**Kick-off: benchtop microcentrifuge, 24 tubes**

Hospital and university labs queue for one shared machine to spin small samples. They want a microcentrifuge on each bench, simple enough for anyone to use.

**Capacity**
- 24 standard 1.5/2 ml tubes (body 10.8 mm, rim 13 mm, up to 40.6 mm long over the cap).
- At least 14,000 × g at the inside of every tube's tip.
- Users balance opposite tubes by eye, to within 0.5 g. The machine must stay put on the bench.

**Size**
- With the lid shut, at most 300 mm deep, 240 mm wide and 200 mm high.
- It opens under a shelf 350 mm above the bench.
- At most 7 kg, so that one person can move it.

**Lid and safety**
- Shuts with one hand at under 15 N and stays where the hand leaves it.
- Shut, it bears a hand leaning on its front with 100 N. Locked, it resists an 80 N pull at its front edge. Open, it survives a 10 N bump backwards at that edge.
- No drive unless the lid is locked, and no opening while the rotor turns. Without power, it opens only with a tool.
- A burst rotor stays inside. IEC 61010-1 and IEC 61010-2-020 apply.

**Surroundings**
- 230 V mains through an IEC 60320 C14 inlet.
- Rooms at 4 to 40 °C; no refrigeration.
- Wiped with 70 % ethanol. A spilled tube must not reach mains parts.
- Everything that turns with the tubes and lifts out is autoclaved at 121 °C.

**Business**
- 4,000 units a year.
- Factory cost at most €450 a unit, with tooling spread over the first three years.

Processes and suppliers are open. Please bring a layout, the reasoning behind it and an honest list of what still needs testing.

**Design reasoning**

## What 14,000 × g asks for

The rotor sets the machine's size, its energy and its guard. At 14,800 rpm (1,550 rad/s), a sample radius of 64 mm gives 1,550² × 0.064 / 9.81 = 15,700 × g. The program's 16,163 × g is taken at 66 mm.

Two loads follow:

- **Imbalance.** 0.5 g at 55 mm pulls with 0.0005 × 0.055 × 1,550² = 66 N. A 6.2 kg machine weighs 61 N, so a rigidly mounted motor would shake it with more than its own weight.
- **Burst.** A 0.74 kg rotor with an estimated 54 mm radius of gyration stores ½ × 0.74 × 0.054² × 1,550² = 2.6 kJ. Full tubes and their cover add about 0.4 kJ.

## Options weighed

| Choice | Taken | Rejected, and why |
|---|---|---|
| 24 tubes | two staggered rows of 12, leaning 25° and 45° | One row needs mouths at 55 mm radius and a rotor radius of about 79 mm instead of 70.5. It fits the width, but at equal g its energy grows about (79/70.5)³ = 1.4 times. |
| Drive | brushless motor directly under the rotor | A belt adds a second set of bearings and a wearing part, and its motor takes the main board's floor. |
| Motor mount | three soft rubber dampers | A rigid mount passes the 66 N to the bench. |
| Chamber | bowl moulded with the housing, separate steel guard | A drawn steel bowl needs its own press tool, and a joint at the deck where spills enter. |
| Lock | spring-closed hook, solenoid to release | A geared motor could pull the lid shut, but the hand force doesn't need it, and it costs more. |

## Two rows, one radius

The inner row leans further, so both rows bring the inside of a 38 mm tube body to about 64 mm. Each 11 mm bore ends in a 13.5 mm spotted seat, where the tube's rim rests all round.

A free aluminium ring at 70.5 mm sees 2,810 × (1,550 × 0.0705)² = 34 MPa. Three times that at the bores is about 100 MPa, against some 500 MPa yield for 7075-T6. That temper is itself aged near 120 °C, so an autoclave cycle does little to it.

The rotor sits on a 35° cone, too open to wedge. With about 1,000 N from the hand nut and a friction of 0.15, the cone carries 0.15 × 1,000 × 4.7 / sin 35° = 1.2 N m. The 120 W motor gives 0.08 N m at full speed. A rotor that lags tightens the nut.

## Letting the rotor find its own centre

Motor, rotor and an 8 mm steel plate, about 2.2 kg together, stand on the dampers. Above its resonances the group turns about its own mass centre. I estimate sway near 330 rpm and tilt near 1,800 rpm. The heavy plate keeps the second one low. As built, rotor and bowl stand 4 mm apart at the closest place, and about 3.3 mm once the dampers have settled. An accelerometer, still to be designed into the main board, has to cut the drive on imbalance; its limit, above what the allowed 0.5 g causes, has to be found by trial.

## Steel all the way up the rotor

The rotor spans z 78.5 to 124.5 mm above the bench. A 170 × 4 mm tube ring covers z 72 to 104. A 1.5 mm steel cup in the lid starts at z 102 and closes over the top, but for a 22 mm eye.

- Ring: 66,800 mm³ × 300 MPa × 0.2 strain = 4.0 kJ, a third over the 3.0 kJ of a rotor with full tubes. A 3 mm wall would take just those 3.0 kJ.
- Cup wall: 20,000 mm³ × 300 MPa × 0.25 = 1.5 kJ.

## A lid that locks without power

The pull acts 188 mm from the hinge and the striker 159 mm: 80 × 188/159 = 95 N. The lid's springs, less its weight, add about 6 N, and I size the lock for 120 N.

- The hook overlaps the striker's shoulder by 2 mm. The middle of the overlap lies 0.5 mm to the closing side of the pivot, so a pull there doesn't open it; at the hook's very tip, friction has to hold it.
- Of the metal parts that carry this pull, the pivot screw is the most stressed: 120 N × 6.5 mm on an M4 core is about 260 MPa. It is a hardened shoulder screw of class 12.9, which yields at about 1,100 MPa.
- The latch spring gives 1.9 N at rest and 2.9 N drawn; the solenoid pulls 8 N.
- The striker presses one switch and the latch's tail another. Both must close before the motor can run, and the main board's software blocks the solenoid until the rotor stands. One software fault mustn't open the lid, so a separate standstill circuit has to hold the solenoid off as well. How it senses the turning rotor without the software, and at what speed it lets go, has to be worked out.
- A rod through a guide in the base frees the lid in a power cut.

A spring plunger lifts the released lid off the hook. A torsion spring carries half the lid's weight, and two polyurethane washers on the hinge pin brake it.

## Keeping spills from the mains

The bowl has no joint but its 40 mm motor hole, which a squeezed sponge ring closes. A collar surrounds the lock hole, closed wells lie under the hinge knuckles, and a sponge strip seals the deck to the hinge bracket.

## Materials and processes at 4,000 a year

| Pieces | Material | Process | What it asks of the shape |
|---|---|---|---|
| Housing, lid, liner, keypad plate | PC-ABS V0 | injection moulding | 2.5 mm walls, draft, cored bosses |
| Rotor lid, sight glass | PSU, PC | injection moulding | polished tools; PSU stands the autoclave |
| Base, motor plate | steel S235 | laser | flat blanks |
| Rear panel, lock frame | steel DC01 | laser and bend | one bend radius |
| Hinge bracket | steel S355 | laser, curled eyes | eyes on the sheet's edge |
| Latch | stainless 304 | laser, reamed pivot | flat blank |
| Guard ring, posts | steel S235 | sawn, welded | stock tube and bar |
| Lid guard | steel DC01 | spinning | round corner |
| Rotor | aluminium 7075-T6 | forging, machining, balancing | cone and bore cut in one chucking |
| Spindle | stainless 17-4PH | turning | thread reliefs |
| Striker, hinge pin | stainless 303, the pin aged 17-4PH | turning | bar sizes |
| Rotor nut | brass C360, nickel plated | turning, milled flutes | grip for the hand |
| Lid spring, latch spring | stainless 301, 304 | coiling | workable coil index |
| Feet | NBR | rubber moulding | even walls |
| Motor seal, hinge gasket | silicone sponge | die cutting | flat outlines |

The cost target decides several of these. Over three years 12,000 units carry the mould tools, so mouldings pay. The keypad is a separate plate, because its sloping pillars would need slanted slides in the housing's large tool. The guard ring is cut from stock tube and needs no press tool.

Motor, 24 V 150 W supply, fan, solenoid, switches, dampers, brake resistor, display, warning label and fused inlet are bought.

## Building it from the base up

1. Fit keypad plate, pane, film, warning label and display board to the housing.
2. On the open base, mount feet, supply, main board, brake resistor and the motor on its dampers.
3. Add the lock with its switches set, the guard ring, and the wired rear panel.
4. Plug in the display, lower the housing and screw it on from below.
5. Fit rotor, nut and rotor lid.
6. Build the lid with its hinge and screw it to the rear panel, lid open. Set the striker's height by its thread.

## Check against the brief

| Target | Verdict |
|---|---|
| 24 tubes, 14,000 × g | met by sum: about 15,700 × g in both rows at 14,800 rpm; reaching that speed against the air drag is to be tested |
| Stays put with 0.5 g imbalance | to be tested, also through the resonances |
| 300 × 240 × 200 mm | met: 268 × 212 × 176.5 mm |
| Shelf at 350 mm | met: the open lid reaches about 300 mm; it needs 55 mm behind the machine |
| 7 kg | not shown yet: about 6.2 kg now, but the thicker steel cup and its lid spring are still to be weighed |
| Shut under 15 N | to be tested; estimate 7.5 N at the click, 10 N on the stop |
| Lid stays where left | not met yet: by sum it has no margin within a few degrees of shut, and from about 83° it falls back to its 90° stop; the stronger brake has to hold it in both places |
| 100 N lean, 80 N pull | to be tested; the lock's metal holds by sum, the inserts in plastic are unproven, and the lid pressed onto its stop uses 159 × sin 0.2° = 0.56 mm of the 0.6 mm overtravel in the striker's switch; how far the nose gives under 100 N has to be worked out, and the switch needs more overtravel if that exceeds the 0.04 mm left |
| 10 N bump | to be tested; 10 × 188 / 5.5 / 2 = 171 N on each side bends the hinge pin with 171 × 8.4 / 6.3 = 228 MPa, close to the yield of soft 303, so the pin is of aged 17-4PH, like the spindle |
| Interlocks, tool release | not met yet: one software fault could open the lid on a turning rotor; to be tested with the standstill circuit |
| Burst, IEC 61010 | not met yet: the lid's steel cup takes only half of the rotor's energy; to be tested once it is thicker |
| C14 inlet, 230 V | met: the inlet is rated 250 V 10 A, the supply 100 to 240 V |
| 4 to 40 °C | to be tested; 95 W into the fan's free-air 20 m³/h warms it by 14 K, and by more behind the grille, where the real flow has to be measured |
| Ethanol, spills, autoclave | to be tested |
| €450 | not costed; bought drive parts, stock tube, flat base and simple tools serve it |

Weak spots, of which I can't accept the steel cup's or the leaking samples':

- The cup's wall alone takes less than the whole rotor's energy. It needs more than 3 mm of steel instead of 1.5 mm, worked out for a clear margin over 3.0 kJ and proved, together with the ring, by a burst; it has to fit in the 0.8 kg left, and the heavier lid needs a stronger spring and brake, with more room at the hinge.
- Both resonances lie inside the speed range, so speeds near them are to be passed, not held.
- The hook clears the striker by only 0.1 mm, so the lock depends on careful setting.
- Only the tubes' caps seal the samples. A leak would spray them into the room's air, so a label on the deck beside the bowl bars infectious and toxic ones, and the manual has to do the same. Hospital samples may well be infectious, so the buyer must say whether this bar will do; the answer isn't in yet. If it won't, the rotor cover needs a seal, a roof without vents and a firmer hold than its two snap fingers, since the vents now keep the spinning air from lifting it.
- Bleach would attack the rotor.

## What could still fly out: fragments and samples

The thicker steel cup and the standstill circuit aren't yet in the model that follows. These two hold up its release, and so does the buyer's answer on infectious samples. The model also still lacks the lid's stronger spring and brake with the room they need at the hinge.

design.py (build123d, millimetres) builds the pieces and their assembly, and ends with product, the parts list, where each made piece names the folder of its shop programs. Its other words: bodies: what moves as one, the first standing still; joins: how the copies of a body hold; joints: a tree, each at 0 in the pose drawn; after: joints that move first; holds_by: the pair that keeps a setting, or hand, or load; lifts_off: kept on by its weight, or free to be pulled out; stops: copies that meet at the end of a range; loops: pins that close a linkage; couples: gears, screws, belts and cables; followers: pushed along until they touch; springs: their two ends; cables: drawn only; order: each copy with the way it comes from, and how far; show: about six seconds of the product at work; comes_out: pulls right out; along: threaded on before the wire is fixed; tube: a soft hose that may be pinched shut; bends: pressed aside as the other moves; yearly: how many are made in a year; spec: the ratings, loads, sizes and flows of such a product; tolerances: datums, sizes and fits that matter, by piece. Part 1 of 3:

FILE: design.py
"""Benchtop microcentrifuge for 24 tubes of 1.5/2 ml. The rotor's axis is z; the keypad faces +x."""
from functools import cache
from math import cos, radians, sin, sqrt, tan

from build123d import *


# ---- Outer form: one skin, lofted from its crown line to an edge line on each side
WALL, BLEND, SPAN = 2.5, 1.2, 110
EDGE = ((-105, 147.5), (-60, 150), (-14, 147), (31, 138), (74, 116.5), (105, 85), (125, 49), (142, 0))
CROWN = ((-105, 175.5), (-60, 176.5), (-8, 174.5), (44, 164.5), (99.5, 136.5), (129, 99), (150, 54), (172.5, 0))
HEM, NOSE_HALF, NOSE_LEAN = 10, 106, 2  # the nose's lower edge, its half width there, the lean of its sides
TUB_HALF, TUB_LEAN, TUB_BACK, BACK_LEAN = 104, 3, -98, 2.2
SEAM_FOOT, SEAM_KNEE, SEAM_SLOPE, SEAM_GAP = (54.5, 77), (77.5, 119.5), 36, 1.2
SKIRT_BACK, SKIRT_MID, LID_LEAN = (-97.5, 92.5), (-20, 93), 3
STEP_CENTRE, STEP_R = (-77, -63), 189  # the curved step in each side
APRON, SMILE_SLOPE, SMILE_R, SMILE_AT = 2, 27, 620, -85
DECK, DECK_BACK, DECK_FRONT = 108, -85, 79
LABEL, LABEL_AT = (22, 30, 0.2), (64, 79)  # the warning about samples, on the deck beside the bowl
BOWL = ((77, DECK), (75, 70), (54, 70), (32, 94), (20, 94))
BOWL_RADII = (15, 15, 20)
FEET, FOOT_D, FOOT_WEB = ((131, -87), (131, 87), (-80, -68), (-80, 68)), 19, 5
BUSH_D, BUSH_H = 5, 4.5  # the spacer in each foot
BOSS_D, PILOT_D, BOSS_END = 7, 2.8, 97  # for 3.5 thread-forming screws

# ---- Keypad, in the plane of its recess: x across, y up the slope, z outward
PANEL_SLOPE = 53
PANEL = Plane((90.5, 0, 127.5), (0, 1, 0), (sin(radians(PANEL_SLOPE)), 0, cos(radians(PANEL_SLOPE))))
FILM_TOP, FILM_FOOT, FILM_SIDE, FILM_LOW, FILM_T = 54, 50.5, -77.5, -84, 0.26
WINDOW, WINDOW_AT, PANE, PANE_T = (51, 38), (0, -26.5), (57, 44), 1
KEYS = ((39, -21), (-22.5, -66), (0, -57.5), (0, -74.5), (22.5, -66))  # lid, select, up, down, start
KEY_D, KEY_RISE, KEY_STROKE, KEY_H = 12, 0.5, 0.3, 9.5  # each stem ends 0.2 under the film
DISPLAY_DEPTH, DISPLAY_OUTLINE = 9.2, ((44, -4.5), (-44, -4.5), (-44, -75), (-20, -80), (20, -80), (44, -75))
DISPLAY_SCREWS = ((-33.5, -37), (33.5, -37), (-37, -68), (37, -68))  # a driver reaches all four under the bowl
BOARD_T, DISPLAY_PLUG = 1.6, (39, -56)

# ---- Chassis
FLOOR, PLATE_T, SHEET_T, BEND_R = 12, 3, 2, 2
BASE_TOP = FLOOR + PLATE_T
NOSE_SCREWS = ((145, -62), (145, 62))
REAR_SCREWS = ((-79, -45), (-79, 45))
EAR_SCREWS, EAR_W, DRIVER_HOLE = ((-65, -84), (-65, 84)), 18, 8  # driven through holes in the base
REAR_HALF, REAR_FLANGE, EAR_LENGTH = 95, 18, 32
INLET_AT, INLET_CUT, INLET_PITCH, EARTH_AT = (0, 47), (47.5, 28), 40, (29.5, 27)  # y and z on the rear panel
ROCKER_X, ROCKER_TILT, BLADE_TILT, POLES = -15, 9, 18, (-2.8, 2.8)  # the mains switch; rocker and blades lean so far each side of dead centre
FULCRUM, CONTACT_AT, BLADE_T, BLADE_W, TRUNNION_D, TRUNNION_SPAN = 12, 6, 0.5, 3, 2, 14
CLICK_WIRE, CLICK_D, CLICK_FREE, CLICK_FITTED, CLICK_FLOOR, CLICK_GUIDE = 0.35, 2.4, 8.6, 6, -2.5, 7  # each pole's spring and plunger, along the rocker's stem
CLICK_REACH, CRADLE = (FULCRUM * sin(radians(a)) / sin(radians(ROCKER_TILT + BLADE_TILT)) for a in (BLADE_TILT, ROCKER_TILT))  # from pivot and fulcrum to the plunger's nose
FAN_AT, FAN_D, FAN_T, FAN_PITCH, GRILLE = (60, 47), 48, 10, 40, range(-20, 21, 5)
BASE_VENTS, VENT = [(x, 0) for x in range(-24, 25, 8)] + [(x, 15) for x in range(76, 125, 8)], (3, 40)
BASE_EARTH, CABLE_CLIPS, CLIP_EYE = (-60, 30), ((-60, 8), (48, -25)), BASE_TOP + 6
GUARD_D, GUARD_T, GUARD_LOW, GUARD_TOP = 170, 4, 72, DECK - WALL - 1.5  # seamless tube
POST_D, POST_H, POST_TAP = 10, 85, 12
POSTS = [((GUARD_D + POST_D) / 2 * cos(radians(a)), (GUARD_D + POST_D) / 2 * sin(radians(a))) for a in (54, 137, 223, 285)]
SUPPLY, SUPPLY_PITCH, SUPPLY_AT = (101.6, 50.8, 26), (95.25, 44.45), (-6, 72)  # the standard 4 x 2 inch open frame
TERMINALS, TERMINAL_H = {"L": (-46, -9), "N": (-46, 0), "PE": (-46, 9), "+24 V": (46, -5), "0 V": (46, 4), "fan": (46, 13)}, 11
SUPPLY_SCREWS = [(SUPPLY_AT[0] + x * SUPPLY_PITCH[0] / 2, SUPPLY_AT[1] + y * SUPPLY_PITCH[1] / 2) for x in (-1, 1) for y in (-1, 1)]
BRAKE_AT, BRAKE_HOLES, BRAKE_TAB, BRAKE_REACH = (-12, -68), ((-19.85, -10.7), (19.85, 10.7)), 2.5, 36  # the usual 50 W housing
BRAKE_SCREWS = [(BRAKE_AT[0] + x, BRAKE_AT[1] + y) for x, y in BRAKE_HOLES]
CUT_OUT_AT, CUT_OUT_TAB = (-6, -55), 1.3  # the brake resistor's thermostat
MAIN_BOARD, MAIN_AT, MAIN_Z = (76, 112), (98, 18), FLOOR + 10
MAIN_HOLES = [(x, y) for x in (-33, 33) for y in (-51, 51)]
STANDOFFS = SUPPLY_SCREWS + [(MAIN_AT[0] + x, MAIN_AT[1] + y) for x, y in MAIN_HOLES]
PLUGS = {"supply": (-19, 48.5), "motor": (-9.6, 36.5), "brake": (-31, -1.5), "sensors": (-32, -18), "solenoid": (-24, -50), "lid switches": (-2, -51),
         "display": (33, -22)}  # pin 1 of each

# ---- Drive
DAMPER_D, DAMPER_H, DAMPER_STUD, DAMPER_R, DAMPER_ANGLES, MOTOR_D, MOTOR_PCD = 10, 15, 10, 42, (30, 150, 270), 63, 44
BALLAST_D, BALLAST_T = 80, 8  # the motor plate's mass keeps the tilting resonance low
MOTOR_FOOT, MOTOR_TOP, NECK_D, NECK_TOP = BASE_TOP + DAMPER_H + BALLAST_T, 87.7, 31, 92
DAMPERS = [(DAMPER_R * cos(radians(a)), DAMPER_R * sin(radians(a))) for a in DAMPER_ANGLES]
MOTOR_SCREWS = [(-MOTOR_PCD / 2 * cos(radians(a)), -MOTOR_PCD / 2 * sin(radians(a))) for a in DAMPER_ANGLES]
SEAL_D, SEAL_T, SEAL_Z = 46, 6, 86.7  # squeezed 37 %, and 25 % once the dampers have settled; drawn unsqueezed
SHAFT_LOW, SHANK_TAP = MOTOR_FOOT - 1, 10  # a screw through the hollow shaft draws the spindle onto its collar
SHANK_END, COLLAR_Z, COLLAR_D = 62, 86, 11.5
CONE_ANGLE, CONE_Z, SEAT_D, SEAT_TOP, THREAD_TOP = 35, 92.5, 8, 114.5, 123.5  # the cone centres and drives the rotor, and is too open to wedge
BALL_Z, BALL_D, STEM_D, RELIEF_D, RELIEF_W = 132, 5, 3.6, 4.6, 1.5

# ---- Rotor
RIDGE, LEANS, PLACES = (41.3, 115.8), (25, 45), 12  # the two seat cones meet at the ridge
BORE_D, BORE_DEPTH, RIM_D, SPOT_D, SPOT_DEPTH = 11, 37.5, 13, 13.5, 0.3  # tube 1.5 / 2 ml; its rim lies all round on a spotted seat of 118 degrees
SPOT_EDGE = (SPOT_D - RIM_D) / 2 / tan(radians(59))
MOUTHS = [(RIDGE[0] + way * RIM_D / 2 * cos(radians(a)), RIDGE[1] + way * RIM_D / 2 * sin(radians(a))) for way, a in zip((1, -1), LEANS)]
WEB_LOW, WEB_TOP, LEDGE, ROTOR_TOP, ROTOR_LOW, ROTOR_R, REBATE_R = 98, 104, 121.5, 124.5, 78.5, 70.5, 60
HUB_LOW, HUB_D, RIM_R, WAIST = 93, 18, 62.5, (58, 115.5)  # fingers lift the rotor by the waist under its rim
SHANK_FIT, SEAT_FIT = SEAT_D - 0.01, SEAT_D - 0.03
KNOB_D, KNOB_LOW, NUT_THREAD, NUT_TOP, SLEEVE_D, NUT_BORE = 39, 106, 115.5, 122, 16, 8.4
FLUTES, FLUTE_D, FLUTE_R = 6, 12, 22.5

# ---- Lid and hinge
WIRE, COIL_D, COILS, COIL_PITCH, LEG = 1.5, 6, 38.5, 1.8, 16  # coil wide enough for its wire
COIL_END, PRELOAD = COILS * COIL_PITCH / 2, 270  # degrees that the spring is wound up with the lid shut
HINGE_X, HINGE_Z, PIN_D, EYE_D = -88, DECK + (COIL_D + WIRE) / 2, 4, 4.2
EYE_Y, EYE_W, CURL, KNUCKLE_Y, KNUCKLE_W, KNUCKLE_R = 39.1, 6.6, 280, 47.5, 7, 5
WASHER_T = 2  # a rubber washer between each eye and knuckle brakes the lid; squeezed a fifth, drawn unsqueezed
CLIP_Y, CLIP_GROOVE, PIN_HALF = KNUCKLE_Y + KNUCKLE_W / 2 - 0.1, (3.2, 0.7), 53.5  # grooves for DIN 6799 3.2
REAR_X = HINGE_X - EYE_D / 2  # the face between hinge bracket and rear panel
REAR = Plane((REAR_X, 0, 0), (0, 1, 0), (1, 0, 0))
BRACKET_HALF, BRACKET_LOW, BRACKET_TOP, EYE_ROOT, BRACKET_SCREWS = 51.5, 74, 106.3, 108.2, ((-34, 82), (34, 82))
GASKET, GASKET_Z, GASKET_GAP = (2 * BRACKET_HALF, 7, 3), 100, 2  # seals the deck to the bracket; squeezed a third, drawn unsqueezed
WELL, WELL_FLOOR = (15, 11), 106  # a closed well under each knuckle drains to the outside
HEEL, HEEL_REACH, HEEL_T, RIB_H = EYE_D / 2 + SHEET_T, 8.2, 5, 10  # each knuckle's heel stops the open lid on the bracket
LID_EDGE, LID_OPEN, LID_SHUT, STOP_GAP = HINGE_Z + HEEL + HEEL_T + 0.5, 90, -0.2, 0.6  # pressed home, the liner lands on the nose
PAN, LINER, LINER_BACK, DOME_R, DOME_TOP = HINGE_Z + (COIL_D + WIRE) / 2, 118.5, -82, 74.5, 140
CUP_R, CUP_T, CUP_CORNER, CUP_LOW, CUP_EYE = 73, 1.5, 8.5, GUARD_TOP - 2, 22  # the lid's steel guard ends inside the guard ring
CUP_SCREWS = [(45 * cos(radians(a)), 45 * sin(radians(a))) for a in (60, 180, 300)]
PAN_OUTLINE = ((-90, -68), (-25, -68), (-25, 50), (-58, 50), (-76, 68), (-90, 68))
LID_SCREWS = ((-60, -82, 141), (-60, 82, 141), (48, -80, 127), (48, 80, 127))
LINER_GAP, CHIMNEY_R, CHIMNEY_TOP = 0.5, 10, 166
GLASS, GLASS_D, GLASS_T = Location((0, 0, 173.3), (0, 6, 0)), 27, 2  # flat in the domed lid

# ---- Lid lock, in its own plane: x along the frame, y up, z away from the bowl
STRIKER_AT, EJECTOR_AT, EJECTOR_LIFT = (71, -59), (62, -71), 4  # a spring plunger lifts the unlocked lid clear of the latch
EJECTOR_NOSE, EJECTOR_L, EJECTOR_LIP, EJECTOR_PIN, EJECTOR_HEAD = DECK + 1, 20, 2, 2, 2
EJECTOR_WIRE, EJECTOR_COIL, EJECTOR_FREE, EJECTOR_FITTED = 0.4, 3, 18.5, 9.5  # its spring, fitted with the lid shut
EJECTOR_SEAT = EJECTOR_NOSE + EJECTOR_LIP + EJECTOR_LIFT + EJECTOR_HEAD
LOCK_HOLE, LOCK_HOLE_D, COLLAR = (STRIKER_AT[0] + 0.4, STRIKER_AT[1]), 11, (17, 1)  # centred on the striker's arc; its collar turns spills aside
LOCK = Plane((*STRIKER_AT, 0), (1, 1, 0), (1, -1, 0))
STRIKER_D, STRIKER_NECK, STRIKER_POINT, STRIKER_TIP, CATCH, HEAD_LAND, OVERTRAVEL = 8, 3.5, 4, 91, 97, 1.5, 0.6
HOOK_PLAY, LID_FREE = 0.1, 0.1  # room for the hook to swing in over the striker's shoulder; degrees of lid that lift the shoulder past it
STRIKER_M, STRIKER_THREAD, STRIKER_TOP, STRIKER_BOSS = 5, 109, 127, (11.5, 9.5)  # its thread sets the overtravel, and a nut locks it
PIVOT, PIVOT_D, ARM, TAIL_LOW, LATCH_SWING = (-2.5, 66), 5, 27, 62, 6.5  # pivot and hook are greased
PLUNGER_AT, STOP_AT, RELEASE_AT, GUIDE_D = (PIVOT[0] - ARM, PIVOT[1]), (8, TAIL_LOW - 2.1), 15, 7.1
FRAME_Z, FRAME_SPAN, FRAME_FOOT, FRAME_NUTS = 6.5, (-39, 11), 20, ((-14, -4), (3, -4))
SOLENOID_LOW, SOLENOID_TOP = 20, 50
SPRING_H, SPRING_FREE, SPRING_D, SPRING_WIRE = 8, 14, 8, 0.5
PULL = ARM * tan(radians(LATCH_SWING))
SOLENOID_SCREWS = ((PLUNGER_AT[0] - 5, 28), (PLUNGER_AT[0] + 5, 43))
# Two switches in series: the striker presses one, and the latch's tail the other once the hook is home. Slots set them on the open chassis.
BUTTONS, SWITCH_PRESS, SWITCH_SETTING = ((1.2, STRIKER_TIP), (25, TAIL_LOW)), 1.5, 1.5
SWITCH_W, SWITCH_HOLES, SWITCH_TABS = 10.3, ((-3.2, -4.1), (19, -14.4)), ((23.8, -5), (23.8, -11))  # from the pressed button's top
SWITCH_SCREWS = [(x + u, y + v) for x, y in BUTTONS for u, v in SWITCH_HOLES]
LOCK_SCREWS = [tuple(LOCK.from_local_coords((x, 0, z)))[:2] for x, z in FRAME_NUTS]
RELEASE_HOLE = tuple(LOCK.from_local_coords((RELEASE_AT, 0, 0)))[:2]

LOW = (Align.CENTER, Align.CENTER, Align.MIN)
HIGH = (Align.CENTER, Align.CENTER, Align.MAX)
CLEAR_3, CLEAR_4, CLEAR_6, CLINCH_3, CLINCH_4 = 3.4, 4.5, 6.6, 4.2, 5.4  # holes for screws and clinch parts


def slope(degrees):
    return tan(radians(degrees))


def turned(*points):
    """A solid of revolution about z from (radius, height) corners."""
    with BuildPart() as part:
        with BuildSketch(Plane.XZ):
            Polygon(*points, align=None)
        revolve(axis=Axis.Z)
    return part.part


def across(*points, half=130):
    """A side outline (x, z), drawn out to both sides."""
    with BuildPart() as part:
        with BuildSketch(Plane.XZ):
            Polygon(*points, align=None)
        extrude(amount=half, both=True)
    return part.part


def boss(d, bore, height, draft=0.6):
    """A cored boss that stands on its free end and widens toward its root."""
    return turned((bore / 2, 0), (d / 2, 0), (d / 2 + height * slope(draft), height), (bore / 2 - (height - 8) * slope(draft), height), (bore / 2, 8))


# ------------------------------------------------------------------ housing
@cache
def skin(grow):
    """All that lies under the outer skin, or under one that stands off it."""
    with BuildPart() as part:
        for y, points, slant in ((-SPAN, EDGE, 1.12), (0, CROWN, 1), (SPAN, EDGE, 1.12)):
            line = Edge.make_spline([Vector(p) for p in points])
            moved = [line @ (k / 12) + (line % (k / 12)).rotate(Axis.Z, 90) * grow * slant for k in range(13)]
            with BuildSketch(Plane.XZ.offset(y)):
                with BuildLine():
                    Spline(moved)
                    Polyline(moved[-1], (moved[0].X, -10), moved[0])
                make_face()
        loft()
    return part.part


def between_sides(half, lean):
    """The room between two side walls that lean inward from the hem."""
    with BuildPart() as part:
        with BuildSketch(Plane.YZ):
            with Locations((0, HEM - 10)):
                Trapezoid(2 * (half + 10 * slope(lean)), 190, 90 - lean, align=(Align.CENTER, Align.MIN))
        extrude(amount=200, both=True)
    return part.part


def hull(grow, inset):
    """The skin between the side walls, blended into them on the outside."""
    with BuildPart() as part:
        add(skin(grow - inset))
        add(between_sides(NOSE_HALF - inset, NOSE_LEAN), mode=Mode.INTERSECT)
        if not inset:
            fillet(edges().sort_by(SortBy.LENGTH)[-2:], BLEND)
    return part.part


def seam_line(shift):
    """Foot, knee and far end of the seam between nose and lid, moved into the nose by shift."""
    foot, knee = Vector(SEAM_FOOT), Vector(SEAM_KNEE)
    side, top = (knee - foot).normalized(), Vector(1, 0).rotate(Axis.Z, SEAM_SLOPE)
    a, b = side.rotate(Axis.Z, -90), top.rotate(Axis.Z, -90)
    knee += (a + b) * shift / (1 + a.dot(b))
    return [(p.X, p.Y) for p in (foot + a * shift, knee, knee + top * 140)]


@cache
def tub(inset):
    """The narrow rear body up to the deck."""
    low, back, corner = FLOOR - 4 * inset, TUB_BACK + inset, DECK_BACK + 0.4 * inset
    with BuildPart() as part:
        add(across((back, low), (106, low), (106, 50), (DECK_FRONT + inset + 2, DECK - inset), (corner, DECK - inset),
                   (back + (DECK - 10 - low) * slope(BACK_LEAN), DECK - 10 - 0.4 * inset)))
        add(between_sides(TUB_HALF - inset, TUB_LEAN), mode=Mode.INTERSECT)
    return part.part


def keypad_outline(top):
    with BuildSketch() as sketch:
        with BuildLine():
            Polyline((FILM_FOOT, FILM_SIDE), (FILM_TOP, top), (-FILM_TOP, top), (-FILM_FOOT, FILM_SIDE))
            ThreePointArc((-FILM_FOOT, FILM_SIDE), (0, FILM_LOW), (FILM_FOOT, FILM_SIDE))
        make_face()
        fillet(vertices().group_by(Axis.Y)[0], 5)
    return sketch.sketch


@cache
def nose(inset):
    """The wide front body with its keypad recess and the proud apron under the smile."""
    with BuildPart() as apron:
        add(hull(APRON, inset))
        with Locations(Location(PANEL.from_local_coords((0, SMILE_AT, 0)), (0, SMILE_SLOPE, 0))):
            with Locations((0, 0, SMILE_R)):
                Cylinder(SMILE_R + inset, 700, rotation=(0, 90, 0), mode=Mode.SUBTRACT)
    with BuildPart() as part:
        add(hull(0, inset))
        with BuildSketch(PANEL.offset(-inset)):
            top, foot = FILM_TOP + 1 + 0.7 * inset, FILM_FOOT + 0.7 * inset
            Polygon((-foot, -100), (foot, -100), (top, 12), (-top, 12), align=None)
        extrude(amount=30, taper=-20, mode=Mode.SUBTRACT)
        add(apron.part)
        with BuildSketch(PANEL.offset(-WALL - inset)):  # seat of the keypad plate
            add(keypad_outline(4))
            offset(amount=0.5 + inset, kind=Kind.INTERSECTION)
        extrude(amount=WALL + 0.5, mode=Mode.SUBTRACT)
        foot, knee, far = seam_line(inset)
        add(across((foot[0], HEM - 2 * inset), (far[0], HEM - 2 * inset), far, knee, foot), mode=Mode.INTERSECT)
        with BuildSketch(Plane.XY.offset(DECK - inset)):
            RectangleRounded(2 * (DECK_FRONT + inset), 199 + 2 * inset, 10 + inset)
        extrude(amount=40, taper=-3, mode=Mode.SUBTRACT)
        if inset:  # behind the step the inside stays clear of undercuts
            with BuildSketch(Plane.XY):
                side = [(x, y - inset) for x, y in ((50, 100.9), (100, 103.7), (107, 108), (190, 108))]
                Polygon(*[(x, -y) for x, y in side], *side[::-1], align=None)
            extrude(amount=150, taper=1, mode=Mode.INTERSECT)
        else:
            for way in (1, -1):
                with Locations(Plane((STEP_CENTRE[0], way * (TUB_HALF - 6), STEP_CENTRE[1]), (-1, 0, 0), (0, way, 0))):
                    Cone(STEP_R - 6, STEP_R + 4, 10, align=LOW, mode=Mode.SUBTRACT)
    return part.part


@cache
def bowl(inset):
    """The hollow of the bowl, or of its underside."""
    with BuildPart() as part:
        with BuildSketch(Plane.XZ):
            with BuildLine():
                Polyline((0, DECK + 10), (BOWL[0][0] + 0.5, DECK + 10), *BOWL[1:-1], (0, BOWL[-1][1]), close=True)
            make_face()
            for corner, radius in zip(BOWL[1:-1], BOWL_RADII):
                fillet(vertices().sort_by_distance(corner)[0], radius)
            if inset:
                offset(amount=inset, kind=Kind.INTERSECTION)
                split(bisect_by=Plane.YZ)
        revolve(axis=Axis.Z)
    return part.part


@cache
def housing_room(inset):
    with BuildPart() as part:
        add([tub(inset), nose(inset)])
        add(bowl(inset), mode=Mode.SUBTRACT)
    return part.part


def knuckle_wells(wall=0):
    """The wells in the deck's rear edge, or these with their walls."""
    with BuildPart() as part:
        with BuildSketch(Plane.XY.offset(WELL_FLOOR - wall)):
            with Locations((HINGE_X - 1, -KNUCKLE_Y), (HINGE_X - 1, KNUCKLE_Y)):
                Rectangle(WELL[0] + 2 * wall, WELL[1] + 2 * wall)
        extrude(amount=8, taper=-3)
    return part.part


@cache
def make_housing():
    land = REAR_X + GASKET_GAP
    with BuildPart() as room:
        add(housing_room(WALL))
        with BuildSketch(Plane.XY.offset(GASKET_Z - 4)):  # the wall that the gasket lies on
            with Locations((land + WALL, 0)):
                Rectangle(20, 2 * (BRACKET_HALF + 0.5 + WALL), align=(Align.MAX, Align.CENTER))
        extrude(amount=12, taper=-1, mode=Mode.SUBTRACT)
        add(knuckle_wells(WALL), mode=Mode.SUBTRACT)
        with Locations(*[(x, y, BOSS_END) for x, y in EAR_SCREWS]):
            add(boss(BOSS_D, PILOT_D, DECK - BOSS_END), mode=Mode.SUBTRACT)
        with Locations(*[(x, y, BASE_TOP) for x, y in NOSE_SCREWS]):
            add(boss(9, 5, 55), mode=Mode.SUBTRACT)
    with BuildPart() as part:
        add([tub(0), nose(0)])
        add(bowl(0), mode=Mode.SUBTRACT)
        add(room.part, mode=Mode.SUBTRACT)
        with Locations((0, 0, BOWL[-1][1])):
            Cylinder(BOWL[-1][0], 10, mode=Mode.SUBTRACT)
        with Locations((*LOCK_HOLE, DECK)):
            r = LOCK_HOLE_D / 2
            Cone(COLLAR[0] / 2, COLLAR[0] / 2 - COLLAR[1], COLLAR[1], align=LOW)
            add(turned((0, -4), (r + 2.5, -4), (r, -1.5), (r, 2), (0, 2)), mode=Mode.SUBTRACT)
        # openings for the rear panel and the hinge bracket
        with BuildSketch(Plane.YZ.offset(REAR_X + 0.5)):
            Trapezoid(178, 88, 88, align=(Align.CENTER, Align.MIN))
        extrude(amount=-15, mode=Mode.SUBTRACT)
        with BuildSketch(Plane.XY.offset(GASKET_Z - 15)):
            with Locations((land + 15 * slope(1), 0)):
                Rectangle(20, 2 * (BRACKET_HALF + 0.8), align=(Align.MAX, Align.CENTER))
        extrude(amount=25, taper=1, mode=Mode.SUBTRACT)
        add(knuckle_wells(), mode=Mode.SUBTRACT)
        with BuildSketch(PANEL):
            Polygon(*DISPLAY_OUTLINE, align=None)
            offset(amount=0.7)
        extrude(amount=-2 * WALL, mode=Mode.SUBTRACT)
    return part.part


def make_keypad_plate():  # a moulding of its own, since the housing's tool has no slanted slides
    with BuildPart() as part:
        extrude(keypad_outline(1), amount=-WALL)
        with Locations(*[(x, y, -DISPLAY_DEPTH) for x, y in DISPLAY_SCREWS]):
            Cone(3, 3.1, DISPLAY_DEPTH - WALL, align=LOW)
            Cone(1.2, 1.1, DISPLAY_DEPTH - 1.5, align=LOW, mode=Mode.SUBTRACT)
        with BuildSketch():
            with Locations(WINDOW_AT):
                RectangleRounded(WINDOW[0] + 1, WINDOW[1] + 1, 1)
            with Locations(*KEYS):
                Circle(4)
        extrude(amount=-WALL, mode=Mode.SUBTRACT)
        with BuildSketch():
            with Locations(WINDOW_AT):
                RectangleRounded(PANE[0] + 0.6, PANE[1] + 0.6, 1.3)
        extrude(amount=-PANE_T, mode=Mode.SUBTRACT)
    return part.part


# ------------------------------------------------------------------ lid
@cache
def under_lid():
    """All that lies below the lid's rim: the skirt's arc, then the seam."""
    foot, knee, far = seam_line(-SEAM_GAP)
    with BuildPart() as part:
        with BuildSketch(Plane.XZ):
            with BuildLine():
                ThreePointArc(SKIRT_BACK, SKIRT_MID, foot)
                Polyline(foot, knee, far, (far[0], 0), (-150, 0), (-150, SKIRT_BACK[1]), SKIRT_BACK)
            make_face()
        extrude(amount=150, both=True)
    return part.part


@cache
def lid_body(inset):
    back = SKIRT_BACK[0] + inset
    with BuildPart() as part:
        add(skin(-inset))
        add(between_sides(NOSE_HALF - inset, NOSE_LEAN), mode=Mode.INTERSECT)
        add(across((back - 30 * slope(LID_LEAN), SKIRT_BACK[1] - 30), (115, SKIRT_BACK[1] - 30), (115, SKIRT_BACK[1] + 100),
                   (back + 100 * slope(LID_LEAN), SKIRT_BACK[1] + 100)), mode=Mode.INTERSECT)
        fillet(faces().sort_by(Axis.X)[0].edges().sort_by(Axis.Z)[-1], 5 - inset)
        if not inset:
            fillet(edges().sort_by(SortBy.LENGTH)[-2:], BLEND)
    return part.part


@cache
def make_lid():
    with BuildPart() as room:
        add(lid_body(WALL))
        with Locations(*[(x, y, z + WALL) for x, y, z in LID_SCREWS]):
            add(boss(BOSS_D, PILOT_D, 25), mode=Mode.SUBTRACT)
        with Locations(GLASS):
            add(turned((0, -GLASS_T - 2), (GLASS_D / 2 + 1, -GLASS_T - 2), (GLASS_D / 2 + 3, 0), (0, 0)), mode=Mode.SUBTRACT)
        with BuildSketch(Plane.YZ.offset(HINGE_X)):  # the rear wall ends above the hinge
            with Locations((0, LID_EDGE)):
                Rectangle(240, 60, align=(Align.CENTER, Align.MAX))
        opening = extrude(amount=-20, mode=Mode.PRIVATE)
        add(opening & between_sides(NOSE_HALF - WALL, NOSE_LEAN))
    with BuildPart() as part:
        add(lid_body(0))
        add([under_lid(), room.part], mode=Mode.SUBTRACT)
        with Locations(GLASS):
            r = GLASS_D / 2 + 0.35
            add(turned((0, -8), (r - 1.2, -8), (r - 2.5, -GLASS_T), (r - 0.5, -GLASS_T), (r + 0.5, GLASS_T), (0, GLASS_T)), mode=Mode.SUBTRACT)
    return part.part


@cache
def over_liner(inset):
    """All that lies over the liner's underside, or over a face so far inside it."""
    knee, far = seam_line(-STOP_GAP - inset)[1:]
    foot = (knee[0] - (knee[1] - LINER - inset) / slope(SEAM_SLOPE), LINER + inset)
    with BuildPart() as dome:
        with BuildSketch(Plane.XZ):
            rim, neck = (DOME_R - 1 + inset, DOME_TOP + inset), (CHIMNEY_R + 1 + inset, DOME_TOP + inset)
            Polygon((0, DECK), (DOME_R + inset, DECK), rim, neck, (CHIMNEY_R + inset, 180), (0, 180), align=None)
            fillet(vertices().sort_by_distance(rim)[0], 8 + inset)
        revolve(axis=Axis.Z)
    with BuildPart() as part:
        add(across((-100, LINER + inset), foot, far, (-100, far[1])))
        with BuildSketch(Plane.XY.offset(PAN + inset)):
            Polygon(*PAN_OUTLINE, align=None)
            if inset:
                offset(amount=-inset, kind=Kind.INTERSECTION)
        extrude(amount=6, taper=-10)
        add(dome.part, mode=Mode.SUBTRACT)
        for x, y, z in LID_SCREWS:
            with Locations((x, y, z + inset)):
                Cone(6.3 + inset + 35 * slope(1.5), 6.3 + inset, 35, align=HIGH, mode=Mode.SUBTRACT)
    return part.part


def knuckle_pockets():
    """What is cored out of the knuckles' arms from above."""
    with BuildPart() as part:
        with Locations((HINGE_X, -KNUCKLE_Y, HINGE_Z), (HINGE_X, KNUCKLE_Y, HINGE_Z)):
            add(across((4.3, -1), (15, 4.3), (15.4, 12), (3.8, 12), half=1.5))
    return part.part


@cache
def make_lid_liner():
    with BuildPart() as part:
        add(over_liner(0))
        add(over_liner(WALL), mode=Mode.SUBTRACT)
        add(lid_body(WALL + LINER_GAP), mode=Mode.INTERSECT)
        with BuildSketch(Plane.XY.offset(DECK)):
            side = ((LINER_BACK, 105), (52, 105), (110, 55))
            Polygon(*[(x, -y) for x, y in side], *side[::-1], align=None)
        extrude(amount=CHIMNEY_TOP - DECK, taper=1, mode=Mode.INTERSECT)
        for y in (-KNUCKLE_Y, KNUCKLE_Y):
            with BuildSketch(Plane.XZ.offset(y)):
                with Locations((HINGE_X, HINGE_Z)):
                    Circle(KNUCKLE_R)
                    Polygon((2, -4.5), (20, PAN - HINGE_Z), (20, PAN + 1 - HINGE_Z), (0, KNUCKLE_R - 0.2), (-3, HEEL + HEEL_T), (0.2 - HEEL_REACH, HEEL + HEEL_T),
                            (-HEEL_REACH, HEEL), (-KNUCKLE_R - 0.1, HEEL), (0.1 - KNUCKLE_R, -0.5), align=None)
                    Circle(EYE_D / 2, mode=Mode.SUBTRACT)
            extrude(amount=KNUCKLE_W / 2, both=True)
        add(knuckle_pockets(), mode=Mode.SUBTRACT)
        with BuildSketch(Plane.XY.offset(PAN + 0.5)):  # two ribs carry each knuckle to the dome
            with Locations((HINGE_X - 4, -KNUCKLE_Y), (HINGE_X - 4, KNUCKLE_Y)), GridLocations(0, KNUCKLE_W - 2, 1, 2):
                Rectangle(40, 1.8, align=(Align.MIN, Align.CENTER))
            Circle(DOME_R + 1, mode=Mode.SUBTRACT)
        extrude(amount=RIB_H, taper=0.7)
        with Locations(*LID_SCREWS):
            Cylinder(2, 8, mode=Mode.SUBTRACT)
        with Locations(*[(x, y, DOME_TOP) for x, y in CUP_SCREWS]):  # bosses for the guard
            Cone(BOSS_D / 2 + 0.1, BOSS_D / 2 - 0.1, 10, align=LOW)
            Cone(PILOT_D / 2, PILOT_D / 2 + 0.1, 10, align=LOW, mode=Mode.SUBTRACT)
        with Locations((*STRIKER_AT, LINER), (*EJECTOR_AT, LINER)):  # bosses for inserts
            Cone(STRIKER_BOSS[0] / 2, STRIKER_BOSS[0] / 2 - 0.2, STRIKER_BOSS[1], align=LOW)
            Cone(STRIKER_M / 2 + 0.5, STRIKER_M / 2 + 0.4, STRIKER_BOSS[1], align=LOW, mode=Mode.SUBTRACT)
    return part.part


def make_lid_guard():
    """A steel cup over the rotor. Air enters by its eye and leaves between its rim and the bowl."""
    with BuildPart() as part:
        with Locations((0, 0, CUP_LOW)):
            Cylinder(CUP_R, DOME_TOP - CUP_LOW, align=LOW)
        fillet(edges().sort_by(Axis.Z)[-1], CUP_CORNER)
        offset(amount=-CUP_T, openings=faces().sort_by(Axis.Z)[0])
        with BuildSketch(Plane.XY.offset(DOME_TOP)):
            Circle(CUP_EYE / 2)
            with Locations(*CUP_SCREWS):
                Circle(2)
        extrude(amount=-CUP_T, mode=Mode.SUBTRACT)
    return part.part


def make_sight_glass():
    return turned((0, -GLASS_T), (GLASS_D / 2 - 0.5, -GLASS_T), (GLASS_D / 2, 0), (0, 0))


STRIKER_HEAD = ((STRIKER_D, CATCH), (STRIKER_D, CATCH - HEAD_LAND), (STRIKER_POINT, STRIKER_TIP))  # diameter, height
STRIKER_SHANK = ((STRIKER_M - 1, STRIKER_TOP), (STRIKER_M, STRIKER_TOP - 0.5), (STRIKER_M, STRIKER_THREAD))


def make_striker():
    outline = (*STRIKER_SHANK, (STRIKER_NECK, STRIKER_THREAD), (STRIKER_NECK, CATCH), *STRIKER_HEAD)
    return turned((0, STRIKER_TOP), *[(d / 2, z) for d, z in outline], (0, STRIKER_TIP))


def make_hinge_pin():
    with BuildPart() as part:
        Cylinder(PIN_D / 2, 2 * PIN_HALF)
        chamfer(edges().filter_by(GeomType.CIRCLE), 0.4)
        with Locations((0, 0, CLIP_Y), (0, 0, -CLIP_Y - CLIP_GROOVE[1])):
            add(make_ring(CLIP_GROOVE[0], 2 * PIN_D, CLIP_GROOVE[1]), mode=Mode.SUBTRACT)
    return part.part


def make_lid_spring():
    with BuildPart() as part:
        with BuildLine():
            coil = Helix(COIL_PITCH, 2 * COIL_END, COIL_D / 2, (0, 0, -COIL_END), lefthand=True)
        with BuildSketch(Plane(coil @ 0, z_dir=coil % 0)):
            Circle(WIRE / 2)
        sweep(is_frenet=True)
        extrude(faces().filter_by(GeomType.PLANE), amount=LEG, dir=(0, 1, 0))
    return part.part


# ------------------------------------------------------------------ sheet metal
def flange(x0, x1, y, length, way):
    """A right-angle bend at the edge y of a sheet that lies on z = 0, and the flange that rises from it."""
    with BuildPart() as part:
        with BuildSketch(Plane.YZ.offset(x0)):
            with Locations((y, SHEET_T + BEND_R)):
                Circle(SHEET_T + BEND_R)
                Circle(BEND_R, mode=Mode.SUBTRACT)
                with Locations((way * 5, -5)):
                    Rectangle(10, 10, mode=Mode.INTERSECT)
                with Locations((way * (BEND_R + SHEET_T / 2), 0)):
                    Rectangle(SHEET_T, length - SHEET_T - BEND_R, align=(Align.CENTER, Align.MIN))
        extrude(amount=x1 - x0)
    return part.part


BASE_TAPS = (*FEET, *BRAKE_SCREWS, CUT_OUT_AT)


def make_base():
    with BuildPart() as part:
        with BuildSketch():
            with BuildLine():
                Polyline((140, 100.5), (-94, 100.5), (-94, -100.5), (140, -100.5))
                ThreePointArc((140, -100.5), (164, 0), (140, 100.5))
            make_face()
            fillet(vertices(), 4)
            for places, d in ((BASE_TAPS, 3), ((*NOSE_SCREWS, *REAR_SCREWS, *DAMPERS, *LOCK_SCREWS), CLEAR_4), (POSTS, CLEAR_6), (STANDOFFS, CLINCH_3),
                              ([BASE_EARTH], 4), ([RELEASE_HOLE], GUIDE_D), (EAR_SCREWS, DRIVER_HOLE)):
                with Locations(*places):
                    Circle(d / 2, mode=Mode.SUBTRACT)
            with Locations(*BASE_VENTS):
                SlotOverall(VENT[1], VENT[0], rotation=90, mode=Mode.SUBTRACT)
        extrude(amount=PLATE_T)
    return part.part


REAR_LOW, REAR_TOP = BASE_TOP + SHEET_T + BEND_R, BOSS_END - SHEET_T - BEND_R
INLET_SCREWS = [(INLET_AT[0], INLET_AT[1] + way * INLET_PITCH / 2) for way in (-1, 1)]
FAN_SCREWS = [(FAN_AT[0] + way * FAN_PITCH / 2, FAN_AT[1] - way * FAN_PITCH / 2) for way in (-1, 1)]


def make_rear_panel():
    with BuildPart() as part:
        with BuildSketch():
            with Locations((0, REAR_LOW)):
                Rectangle(2 * REAR_HALF, REAR_TOP - REAR_LOW, align=(Align.CENTER, Align.MIN))
            with Locations(INLET_AT):
                RectangleRounded(*INLET_CUT, 1, mode=Mode.SUBTRACT)
            for places, d in ((INLET_SCREWS + FAN_SCREWS, CLEAR_3), (BRACKET_SCREWS, CLINCH_4), ([EARTH_AT], 4)):
                with Locations(*places):
                    Circle(d / 2, mode=Mode.SUBTRACT)
            for y in GRILLE:
                with Locations((FAN_AT[0] + y, FAN_AT[1])):
                    SlotOverall(round(sqrt(FAN_D**2 - 4 * y**2)), VENT[0], rotation=90, mode=Mode.SUBTRACT)
        extrude(amount=SHEET_T)
        add(flange(-REAR_HALF, REAR_HALF, REAR_LOW, REAR_FLANGE, -1))
        for _, y in EAR_SCREWS:
            add(flange(y - EAR_W / 2, y + EAR_W / 2, REAR_TOP, EAR_LENGTH, 1))
        for places, z, d in ((REAR_SCREWS, BASE_TOP, CLINCH_4), (EAR_SCREWS, BOSS_END, CLEAR_4)):
            with Locations(*[(y, z, x - REAR_X) for x, y in places]):
                Cylinder(d / 2, 3 * SHEET_T, rotation=(90, 0, 0), mode=Mode.SUBTRACT)
    return part.part


def make_hinge_bracket():
    with BuildPart() as part:
        with BuildSketch():
            with Locations((0, BRACKET_LOW)):
                RectangleRounded(2 * BRACKET_HALF, BRACKET_TOP - BRACKET_LOW, 2, align=(Align.CENTER, Align.MIN))
            with Locations((0, EYE_ROOT)):
                Rectangle(2 * EYE_Y, 10, align=(Align.CENTER, Align.MAX))
            with Locations((-EYE_Y, HINGE_Z), (EYE_Y, HINGE_Z)):
                Rectangle(EYE_W, 10, align=(Align.CENTER, Align.MAX))
            with Locations(*BRACKET_SCREWS):
                Circle(CLEAR_4 / 2, mode=Mode.SUBTRACT)
        extrude(amount=SHEET_T)
        revolve(faces().group_by(Axis.Y)[-1], Axis((0, HINGE_Z, SHEET_T + EYE_D / 2), (1, 0, 0)), CURL)
    return part.part


def make_motor_plate():
    with BuildPart() as part:
        with BuildSketch():
            Circle(BALLAST_D / 2)
            with PolarLocations(DAMPER_R / 2, len(DAMPERS), DAMPER_ANGLES[0]):
                SlotCenterToCenter(DAMPER_R, 18)
            fillet(vertices().filter_by(lambda v: abs(Vector(v).length - BALLAST_D / 2) < 0.01), 3)
            for places, d in (([(0, 0)], 18), (DAMPERS, 4), (MOTOR_SCREWS, CLEAR_4)):
                with Locations(*places):
                    Circle(d / 2, mode=Mode.SUBTRACT)
        extrude(amount=BALLAST_T)
    return part.part


def make_guard_ring():
    return make_ring(GUARD_D - 2 * GUARD_T, GUARD_D, GUARD_TOP - GUARD_LOW)


def make_guard_post():
    drilled = POST_TAP + 3
    return turned((3, 0), (POST_D / 2, 0), (POST_D / 2, POST_H), (0, POST_H), (0, drilled + 2.5 / slope(59)), (2.5, drilled), (2.5, POST_TAP), (3, POST_TAP))


def make_lock_frame():
    with BuildPart() as part:
        with BuildSketch():
            left, right = FRAME_SPAN
            Polygon((left, REAR_LOW), (right, REAR_LOW), (right, 41), (50, 41), (50, 58), (27, 72), (27, 94), (-9, 94), (left, 54), align=None)
            fillet(vertices().filter_by_position(Axis.Y, 40, 100), 4)
            for places, d in (([STOP_AT], CLINCH_3), (SOLENOID_SCREWS, CLEAR_3), ([PIVOT], 4)):
                with Locations(*places):
                    Circle(d / 2, mode=Mode.SUBTRACT)
            with Locations(*SWITCH_SCREWS):
                SlotCenterToCenter(2 * SWITCH_SETTING, CLEAR_3, rotation=90, mode=Mode.SUBTRACT)
        extrude(amount=-SHEET_T)
        add(mirror(flange(left, right, REAR_LOW, FRAME_FOOT, -1), Plane.XY, mode=Mode.PRIVATE))
        with Locations(*[(x, BASE_TOP, z - FRAME_Z - SHEET_T) for x, z in FRAME_NUTS]):
            Cylinder(CLINCH_4 / 2, 3 * SHEET_T, rotation=(90, 0, 0), mode=Mode.SUBTRACT)
    return part.part


def make_latch():
    """A hook above its pivot, an arm for the solenoid, and a tail for the stop, the emergency rod and the switch."""
    reach, tooth = CATCH + HOOK_PLAY - PIVOT[1], -STRIKER_NECK / 2 - 0.2 - PIVOT[0]
    tail, low = BUTTONS[1][0] + 4 - PIVOT[0], TAIL_LOW - PIVOT[1]
    with BuildPart() as part:
        with BuildSketch():
            Polygon((-ARM - 4, -3.5), (-7, -3.5), (-4, -6.5), (4, -6.5), (6.5, low), (tail, low), (tail, 1), (6.5, 3), (-4.5, 7.5), (-4.5, reach),
                    (tooth, reach), (tooth, reach + 1.5), (-4.5, reach + 6.5), (-11, reach + 6.5), (-13, 3.5), (-ARM - 4, 3.5), align=None)
            fillet(vertices().filter_by(lambda v: v.Y < reach - 1 or v.X < -10), 1.5)
            Circle(PIVOT_D / 2 + 0.05, mode=Mode.SUBTRACT)
            with Locations((-ARM, 0)):
                SlotOverall(3.2, 2.2, mode=Mode.SUBTRACT)
        extrude(amount=SHEET_T)
    return part.part


def make_latch_spring():
    return turned(*[(SPRING_D / 2 - r, z) for r, z in ((SPRING_WIRE, 0), (0, 0), (0, SPRING_H), (SPRING_WIRE, SPRING_H))])


# ------------------------------------------------------------------ spindle and rotor
def on_cone(d):
    return d, CONE_Z + (COLLAR_D - d) / 2 / slope(CONE_ANGLE)


SPINDLE_FOOT = ((SHANK_FIT - 0.8, SHANK_END), (SHANK_FIT, SHANK_END + 1), (SHANK_FIT, COLLAR_Z), (COLLAR_D, COLLAR_Z))  # diameter, height
SPINDLE_SEAT = ((SEAT_FIT - 1, SEAT_TOP), (SEAT_FIT, SEAT_TOP - 0.5), on_cone(SEAT_FIT), on_cone(COLLAR_D))
SPINDLE_THREAD = ((STEM_D, THREAD_TOP), (6, THREAD_TOP - 1.2), (6, SEAT_TOP + RELIEF_W), (RELIEF_D, SEAT_TOP + RELIEF_W), (RELIEF_D, SEAT_TOP))


def make_spindle():
    outline = (*SPINDLE_FOOT, *SPINDLE_SEAT[::-1], *SPINDLE_THREAD[::-1], (STEM_D, BALL_Z))
    with BuildPart() as part:
        add(turned((0, SHANK_END), *[(d / 2, z) for d, z in outline], (0, BALL_Z)))
        with Locations((0, 0, BALL_Z)):
            Sphere(BALL_D / 2)
        with Locations((0, 0, SHANK_END)):
            add(turned((0, 0), (2.5, 0), (2.5, SHANK_TAP), (2.1, SHANK_TAP), (2.1, SHANK_TAP + 2), (0, SHANK_TAP + 3.3)), mode=Mode.SUBTRACT)
    return part.part


def bore_places():
    """The seat of each tube's rim, z out of the bore."""
    return [Rot(0, 0, 360 / PLACES * (k + row / 2)) * Pos(r, 0, z) * Rot(0, -lean, 0) * Pos(0, 0, -SPOT_DEPTH)
            for row, ((r, z), lean) in enumerate(zip(MOUTHS, LEANS)) for k in range(PLACES)]


ROTOR_DISH = ((REBATE_R, ROTOR_TOP), (REBATE_R, LEDGE), (RIDGE[0] + (LEDGE - RIDGE[1]) / slope(LEANS[0]), LEDGE), RIDGE,
              (RIDGE[0] - (RIDGE[1] - WEB_TOP) / slope(LEANS[1]), WEB_TOP), (SEAT_D / 2, WEB_TOP))
ROTOR_CONE = ((COLLAR_D / 2 - (HUB_LOW - CONE_Z) * slope(CONE_ANGLE), HUB_LOW), (SEAT_D / 2, on_cone(SEAT_D)[1]))
ROTOR_UNDER = ((58, ROTOR_LOW), (38.5, WEB_LOW), (HUB_D / 2, WEB_LOW), (HUB_D / 2, HUB_LOW), *ROTOR_CONE)
ROTOR_FLANK = ((ROTOR_R - 2, ROTOR_LOW), (ROTOR_R, ROTOR_LOW + 2), (ROTOR_R, 90), WAIST, (RIM_R, LEDGE - 1), (RIM_R, ROTOR_TOP - 0.5), (RIM_R - 0.5, ROTOR_TOP))


@cache
def make_rotor():
    r, lead = BORE_D / 2, (RIM_D - BORE_D) / 2 / slope(59)
    with BuildPart() as part:
        add(turned(*ROTOR_UNDER[::-1], *ROTOR_FLANK, *ROTOR_DISH))
        with Locations(*bore_places()):
            add(turned((0, -BORE_DEPTH - r / slope(59)), (r, -BORE_DEPTH), (r, -lead), (SPOT_D / 2, SPOT_EDGE), (SPOT_D / 2, 2), (0, 2)), mode=Mode.SUBTRACT)
    return part.part


NUT_OUTLINE = ((SLEEVE_D - 1, WEB_TOP), (SLEEVE_D, WEB_TOP + 0.5), (SLEEVE_D, KNOB_LOW), (KNOB_D - 1, KNOB_LOW), (KNOB_D, KNOB_LOW + 0.5))
NUT_CROWN = ((KNOB_D - 2 * (NUT_TOP - NUT_THREAD), NUT_TOP), (KNOB_D, NUT_THREAD))  # sloped, so that the inner tubes pass over it


def make_rotor_nut():
    """A fluted hand knob. The drive turns anticlockwise seen from above, so a rotor that lags tightens it."""
    bore = ((6, NUT_TOP), (6, NUT_THREAD), (NUT_BORE, NUT_THREAD), (NUT_BORE, WEB_TOP))
    with BuildPart() as part:
        add(turned(*[(d / 2, z) for d, z in (*NUT_OUTLINE, *NUT_CROWN[::-1], *bore)]))
        with PolarLocations(FLUTE_R, FLUTES):
            Cylinder(FLUTE_D / 2, NUT_TOP, align=LOW, mode=Mode.SUBTRACT)
    return part.part


CAP_R, CAP_T, CAP_FLOOR, CAP_ROOF = REBATE_R - 0.3, 1.6, NUT_TOP + 0.6, 129.5  # clears screw caps and hinges that point outward
FINGER_W, THROAT = 2.8, (BALL_D / 2 - 0.48, BALL_Z - 1.05)  # the fingers press under the ball and hold the cover on its ledge

CAP_VENTS, CAP_VENT_D, CAP_VENT_R = 6, 4, 54
CAP_EDGE = (CAP_R, LEDGE + 0.5)  # chamfered below, clear of the rebate's corner
CAP_UNDER = (CAP_EDGE, (CAP_R - 0.5, LEDGE), (CAP_R - CAP_T, LEDGE), (CAP_R - 0.1 - CAP_T, CAP_ROOF - 1.4), (CAP_R - 3.2, CAP_ROOF), (34.3, CAP_ROOF), (24.3, CAP_FLOOR), (3.4, CAP_FLOOR), THROAT)


def cover_vents():
    """Holes in the cover's roof: vented at the rim, the spinning air sucks it down instead of lifting it."""
    with BuildPart() as part:
        with BuildSketch(Plane.XY.offset(CAP_ROOF)):
            with PolarLocations(CAP_VENT_R, CAP_VENTS, 30):
                Circle(CAP_VENT_D / 2)
        extrude(amount=CAP_T, taper=2)
    return part.part


def make_rotor_lid():
    """A clear cover; two fingers inside its knob snap under the spindle's ball."""
    floor, roof = CAP_FLOOR + CAP_T, CAP_ROOF + CAP_T
    with BuildPart() as part:
        add(turned(*CAP_UNDER, (2.6, BALL_Z - 0.4), (3.5, BALL_Z - 0.4), (4.4, floor), (9, floor), (9.2, 135), (10.4, 135), (10.6, floor),
                   (24, floor), (34, roof), (CAP_R - 2.6, roof), (CAP_R - 0.1, roof - 2.4)))
        with BuildSketch(Plane.XY.offset(floor)):
            Circle(5)
            Rectangle(11, FINGER_W, mode=Mode.SUBTRACT)
        extrude(amount=8, taper=-1, mode=Mode.SUBTRACT)
        add(cover_vents(), mode=Mode.SUBTRACT)
    return part.part


# ------------------------------------------------------------------ keypad, boards and soft pieces
def make_keypad_film():
    r, h = KEY_D / 2, KEY_RISE
    with BuildPart() as part:
        with BuildSketch():
            add(keypad_outline(0))
            with Locations(WINDOW_AT):
                RectangleRounded(*WINDOW, 1, mode=Mode.SUBTRACT)
        extrude(amount=FILM_T)
        with Locations(*KEYS):
            add(turned((0, FILM_T), (r + h, FILM_T), (r, FILM_T + h), (0, FILM_T + h)))
            add(turned((0, 0), (r + h, 0), (r, h), (0, h)), mode=Mode.SUBTRACT)
    return part.part


def make_display_pane():
    with BuildPart() as part:
        with BuildSketch():
            RectangleRounded(*PANE, 1)
        extrude(amount=PANE_T)
    return part.part


def make_display_board():
    with BuildPart() as part:
        with BuildSketch():
            Polygon(*DISPLAY_OUTLINE, align=None)
            fillet(vertices(), 2)
            with Locations(*DISPLAY_SCREWS):
                Circle(1.6, mode=Mode.SUBTRACT)
        extrude(amount=BOARD_T)
    return part.part


def make_main_board():
    with BuildPart() as part:
        with BuildSketch():
            RectangleRounded(*MAIN_BOARD, 2)
            with Locations(*MAIN_HOLES):
                Circle(1.6, mode=Mode.SUBTRACT)
        extrude(amount=BOARD_T)
    return part.part


def make_foot():
    r = FOOT_D / 2
    with BuildPart() as part:
        add(turned((5, 0), (r - 0.3, 0), (r, FLOOR), (BUSH_D / 2, FLOOR), (BUSH_D / 2, FLOOR - FOOT_WEB), (4.7, FLOOR - FOOT_WEB)))
        fillet(edges().group_by(Axis.Z)[0].sort_by(SortBy.RADIUS)[-1], 2)
    return part.part


def make_motor_seal():
    return turned((NECK_D / 2, 0), (SEAL_D / 2, 0), (SEAL_D / 2, SEAL_T), (NECK_D / 2, SEAL_T))


def make_hinge_gasket():
    return make_block(*GASKET)


# ------------------------------------------------------------------ bought parts
def make_screw(d, length, head, height):
    return turned((0, -length), (0.38 * d, -length), (d / 2, 0.12 * d - length), (d / 2, 0), (head / 2, 0), (head / 2, 0.45 * height), (0.3 * head, height), (0, height))


def make_cap_screw():
    return turned((0, -35), (1.9, -35), (2.5, -34.4), (2.5, 0), (4.25, 0), (4.25, 5), (0, 5))


def make_ring(bore, d, height):
    return turned((bore / 2, 0), (d / 2, 0), (d / 2, height), (bore / 2, height))


def make_nut(d, flats, height, locking=0):
    """A hexagon nut; a lock nut is so much higher by the collar of its nylon ring."""
    with BuildPart() as part:
        with BuildSketch():
            RegularPolygon(flats / 2, 6, major_radius=False)
        extrude(amount=height)
        Cylinder(0.45 * flats, height + locking, align=LOW)
        Cylinder(d / 2, height + locking, align=LOW, mode=Mode.SUBTRACT)
    return part.part


def make_insert(d):
    return turned((d / 2, -8), (d / 2 + 0.5, -8), (d / 2 + 0.5, 0), (d / 2, 0))


def make_foot_spacer():
    return turned((1.6, 0), (1.6, -BUSH_H - 1), (4.5, -BUSH_H - 1), (4.5, -BUSH_H), (BUSH_D / 2, -BUSH_H), (BUSH_D / 2, 0))


def make_clinch_nut():
    return turned((2, -0.9), (CLINCH_4 / 2, -0.9), (CLINCH_4 / 2, 0), (3.95, 0), (3.95, 2), (2, 2))


def make_clip(groove, d, t):
    with BuildPart() as part:
        add(make_ring(groove, d, t))
        with Locations((d / 2, 0, 0)):
            Box(d, 0.85 * groove, 3 * t, mode=Mode.SUBTRACT)
    return part.part


def make_damper():
    top = DAMPER_H + DAMPER_STUD
    return turned((0, -DAMPER_STUD), (2, -DAMPER_STUD), (2, 0), (DAMPER_D / 2, 0), (DAMPER_D / 2, DAMPER_H), (2, DAMPER_H), (2, top), (0, top))


def make_motor():
    with BuildPart() as part:
        r = MOTOR_D / 2
        add(turned((6.05, MOTOR_FOOT), (r, MOTOR_FOOT), (r, MOTOR_TOP - 5), (r - 5, MOTOR_TOP), (NECK_D / 2, MOTOR_TOP),
                   (NECK_D / 2, NECK_TOP), (12, NECK_TOP), (12, COLLAR_Z - 1.5), (6.05, COLLAR_Z - 1.5)))
        with Locations(*[(x, y, MOTOR_FOOT) for x, y in MOTOR_SCREWS]):
            Cylinder(2, 7, align=LOW, mode=Mode.SUBTRACT)
    return part.part


def make_power_supply():
    with BuildPart() as part:
        Box(*SUPPLY[:2], BOARD_T, align=LOW)
        Box(SUPPLY[0] - 20, SUPPLY[1] - 4, SUPPLY[2], align=LOW)
        with Locations(*TERMINALS.values()):
            Box(7, 7, TERMINAL_H, align=LOW)
        with GridLocations(*SUPPLY_PITCH, 2, 2):
            Cylinder(1.6, 3 * BOARD_T, mode=Mode.SUBTRACT)
    return part.part
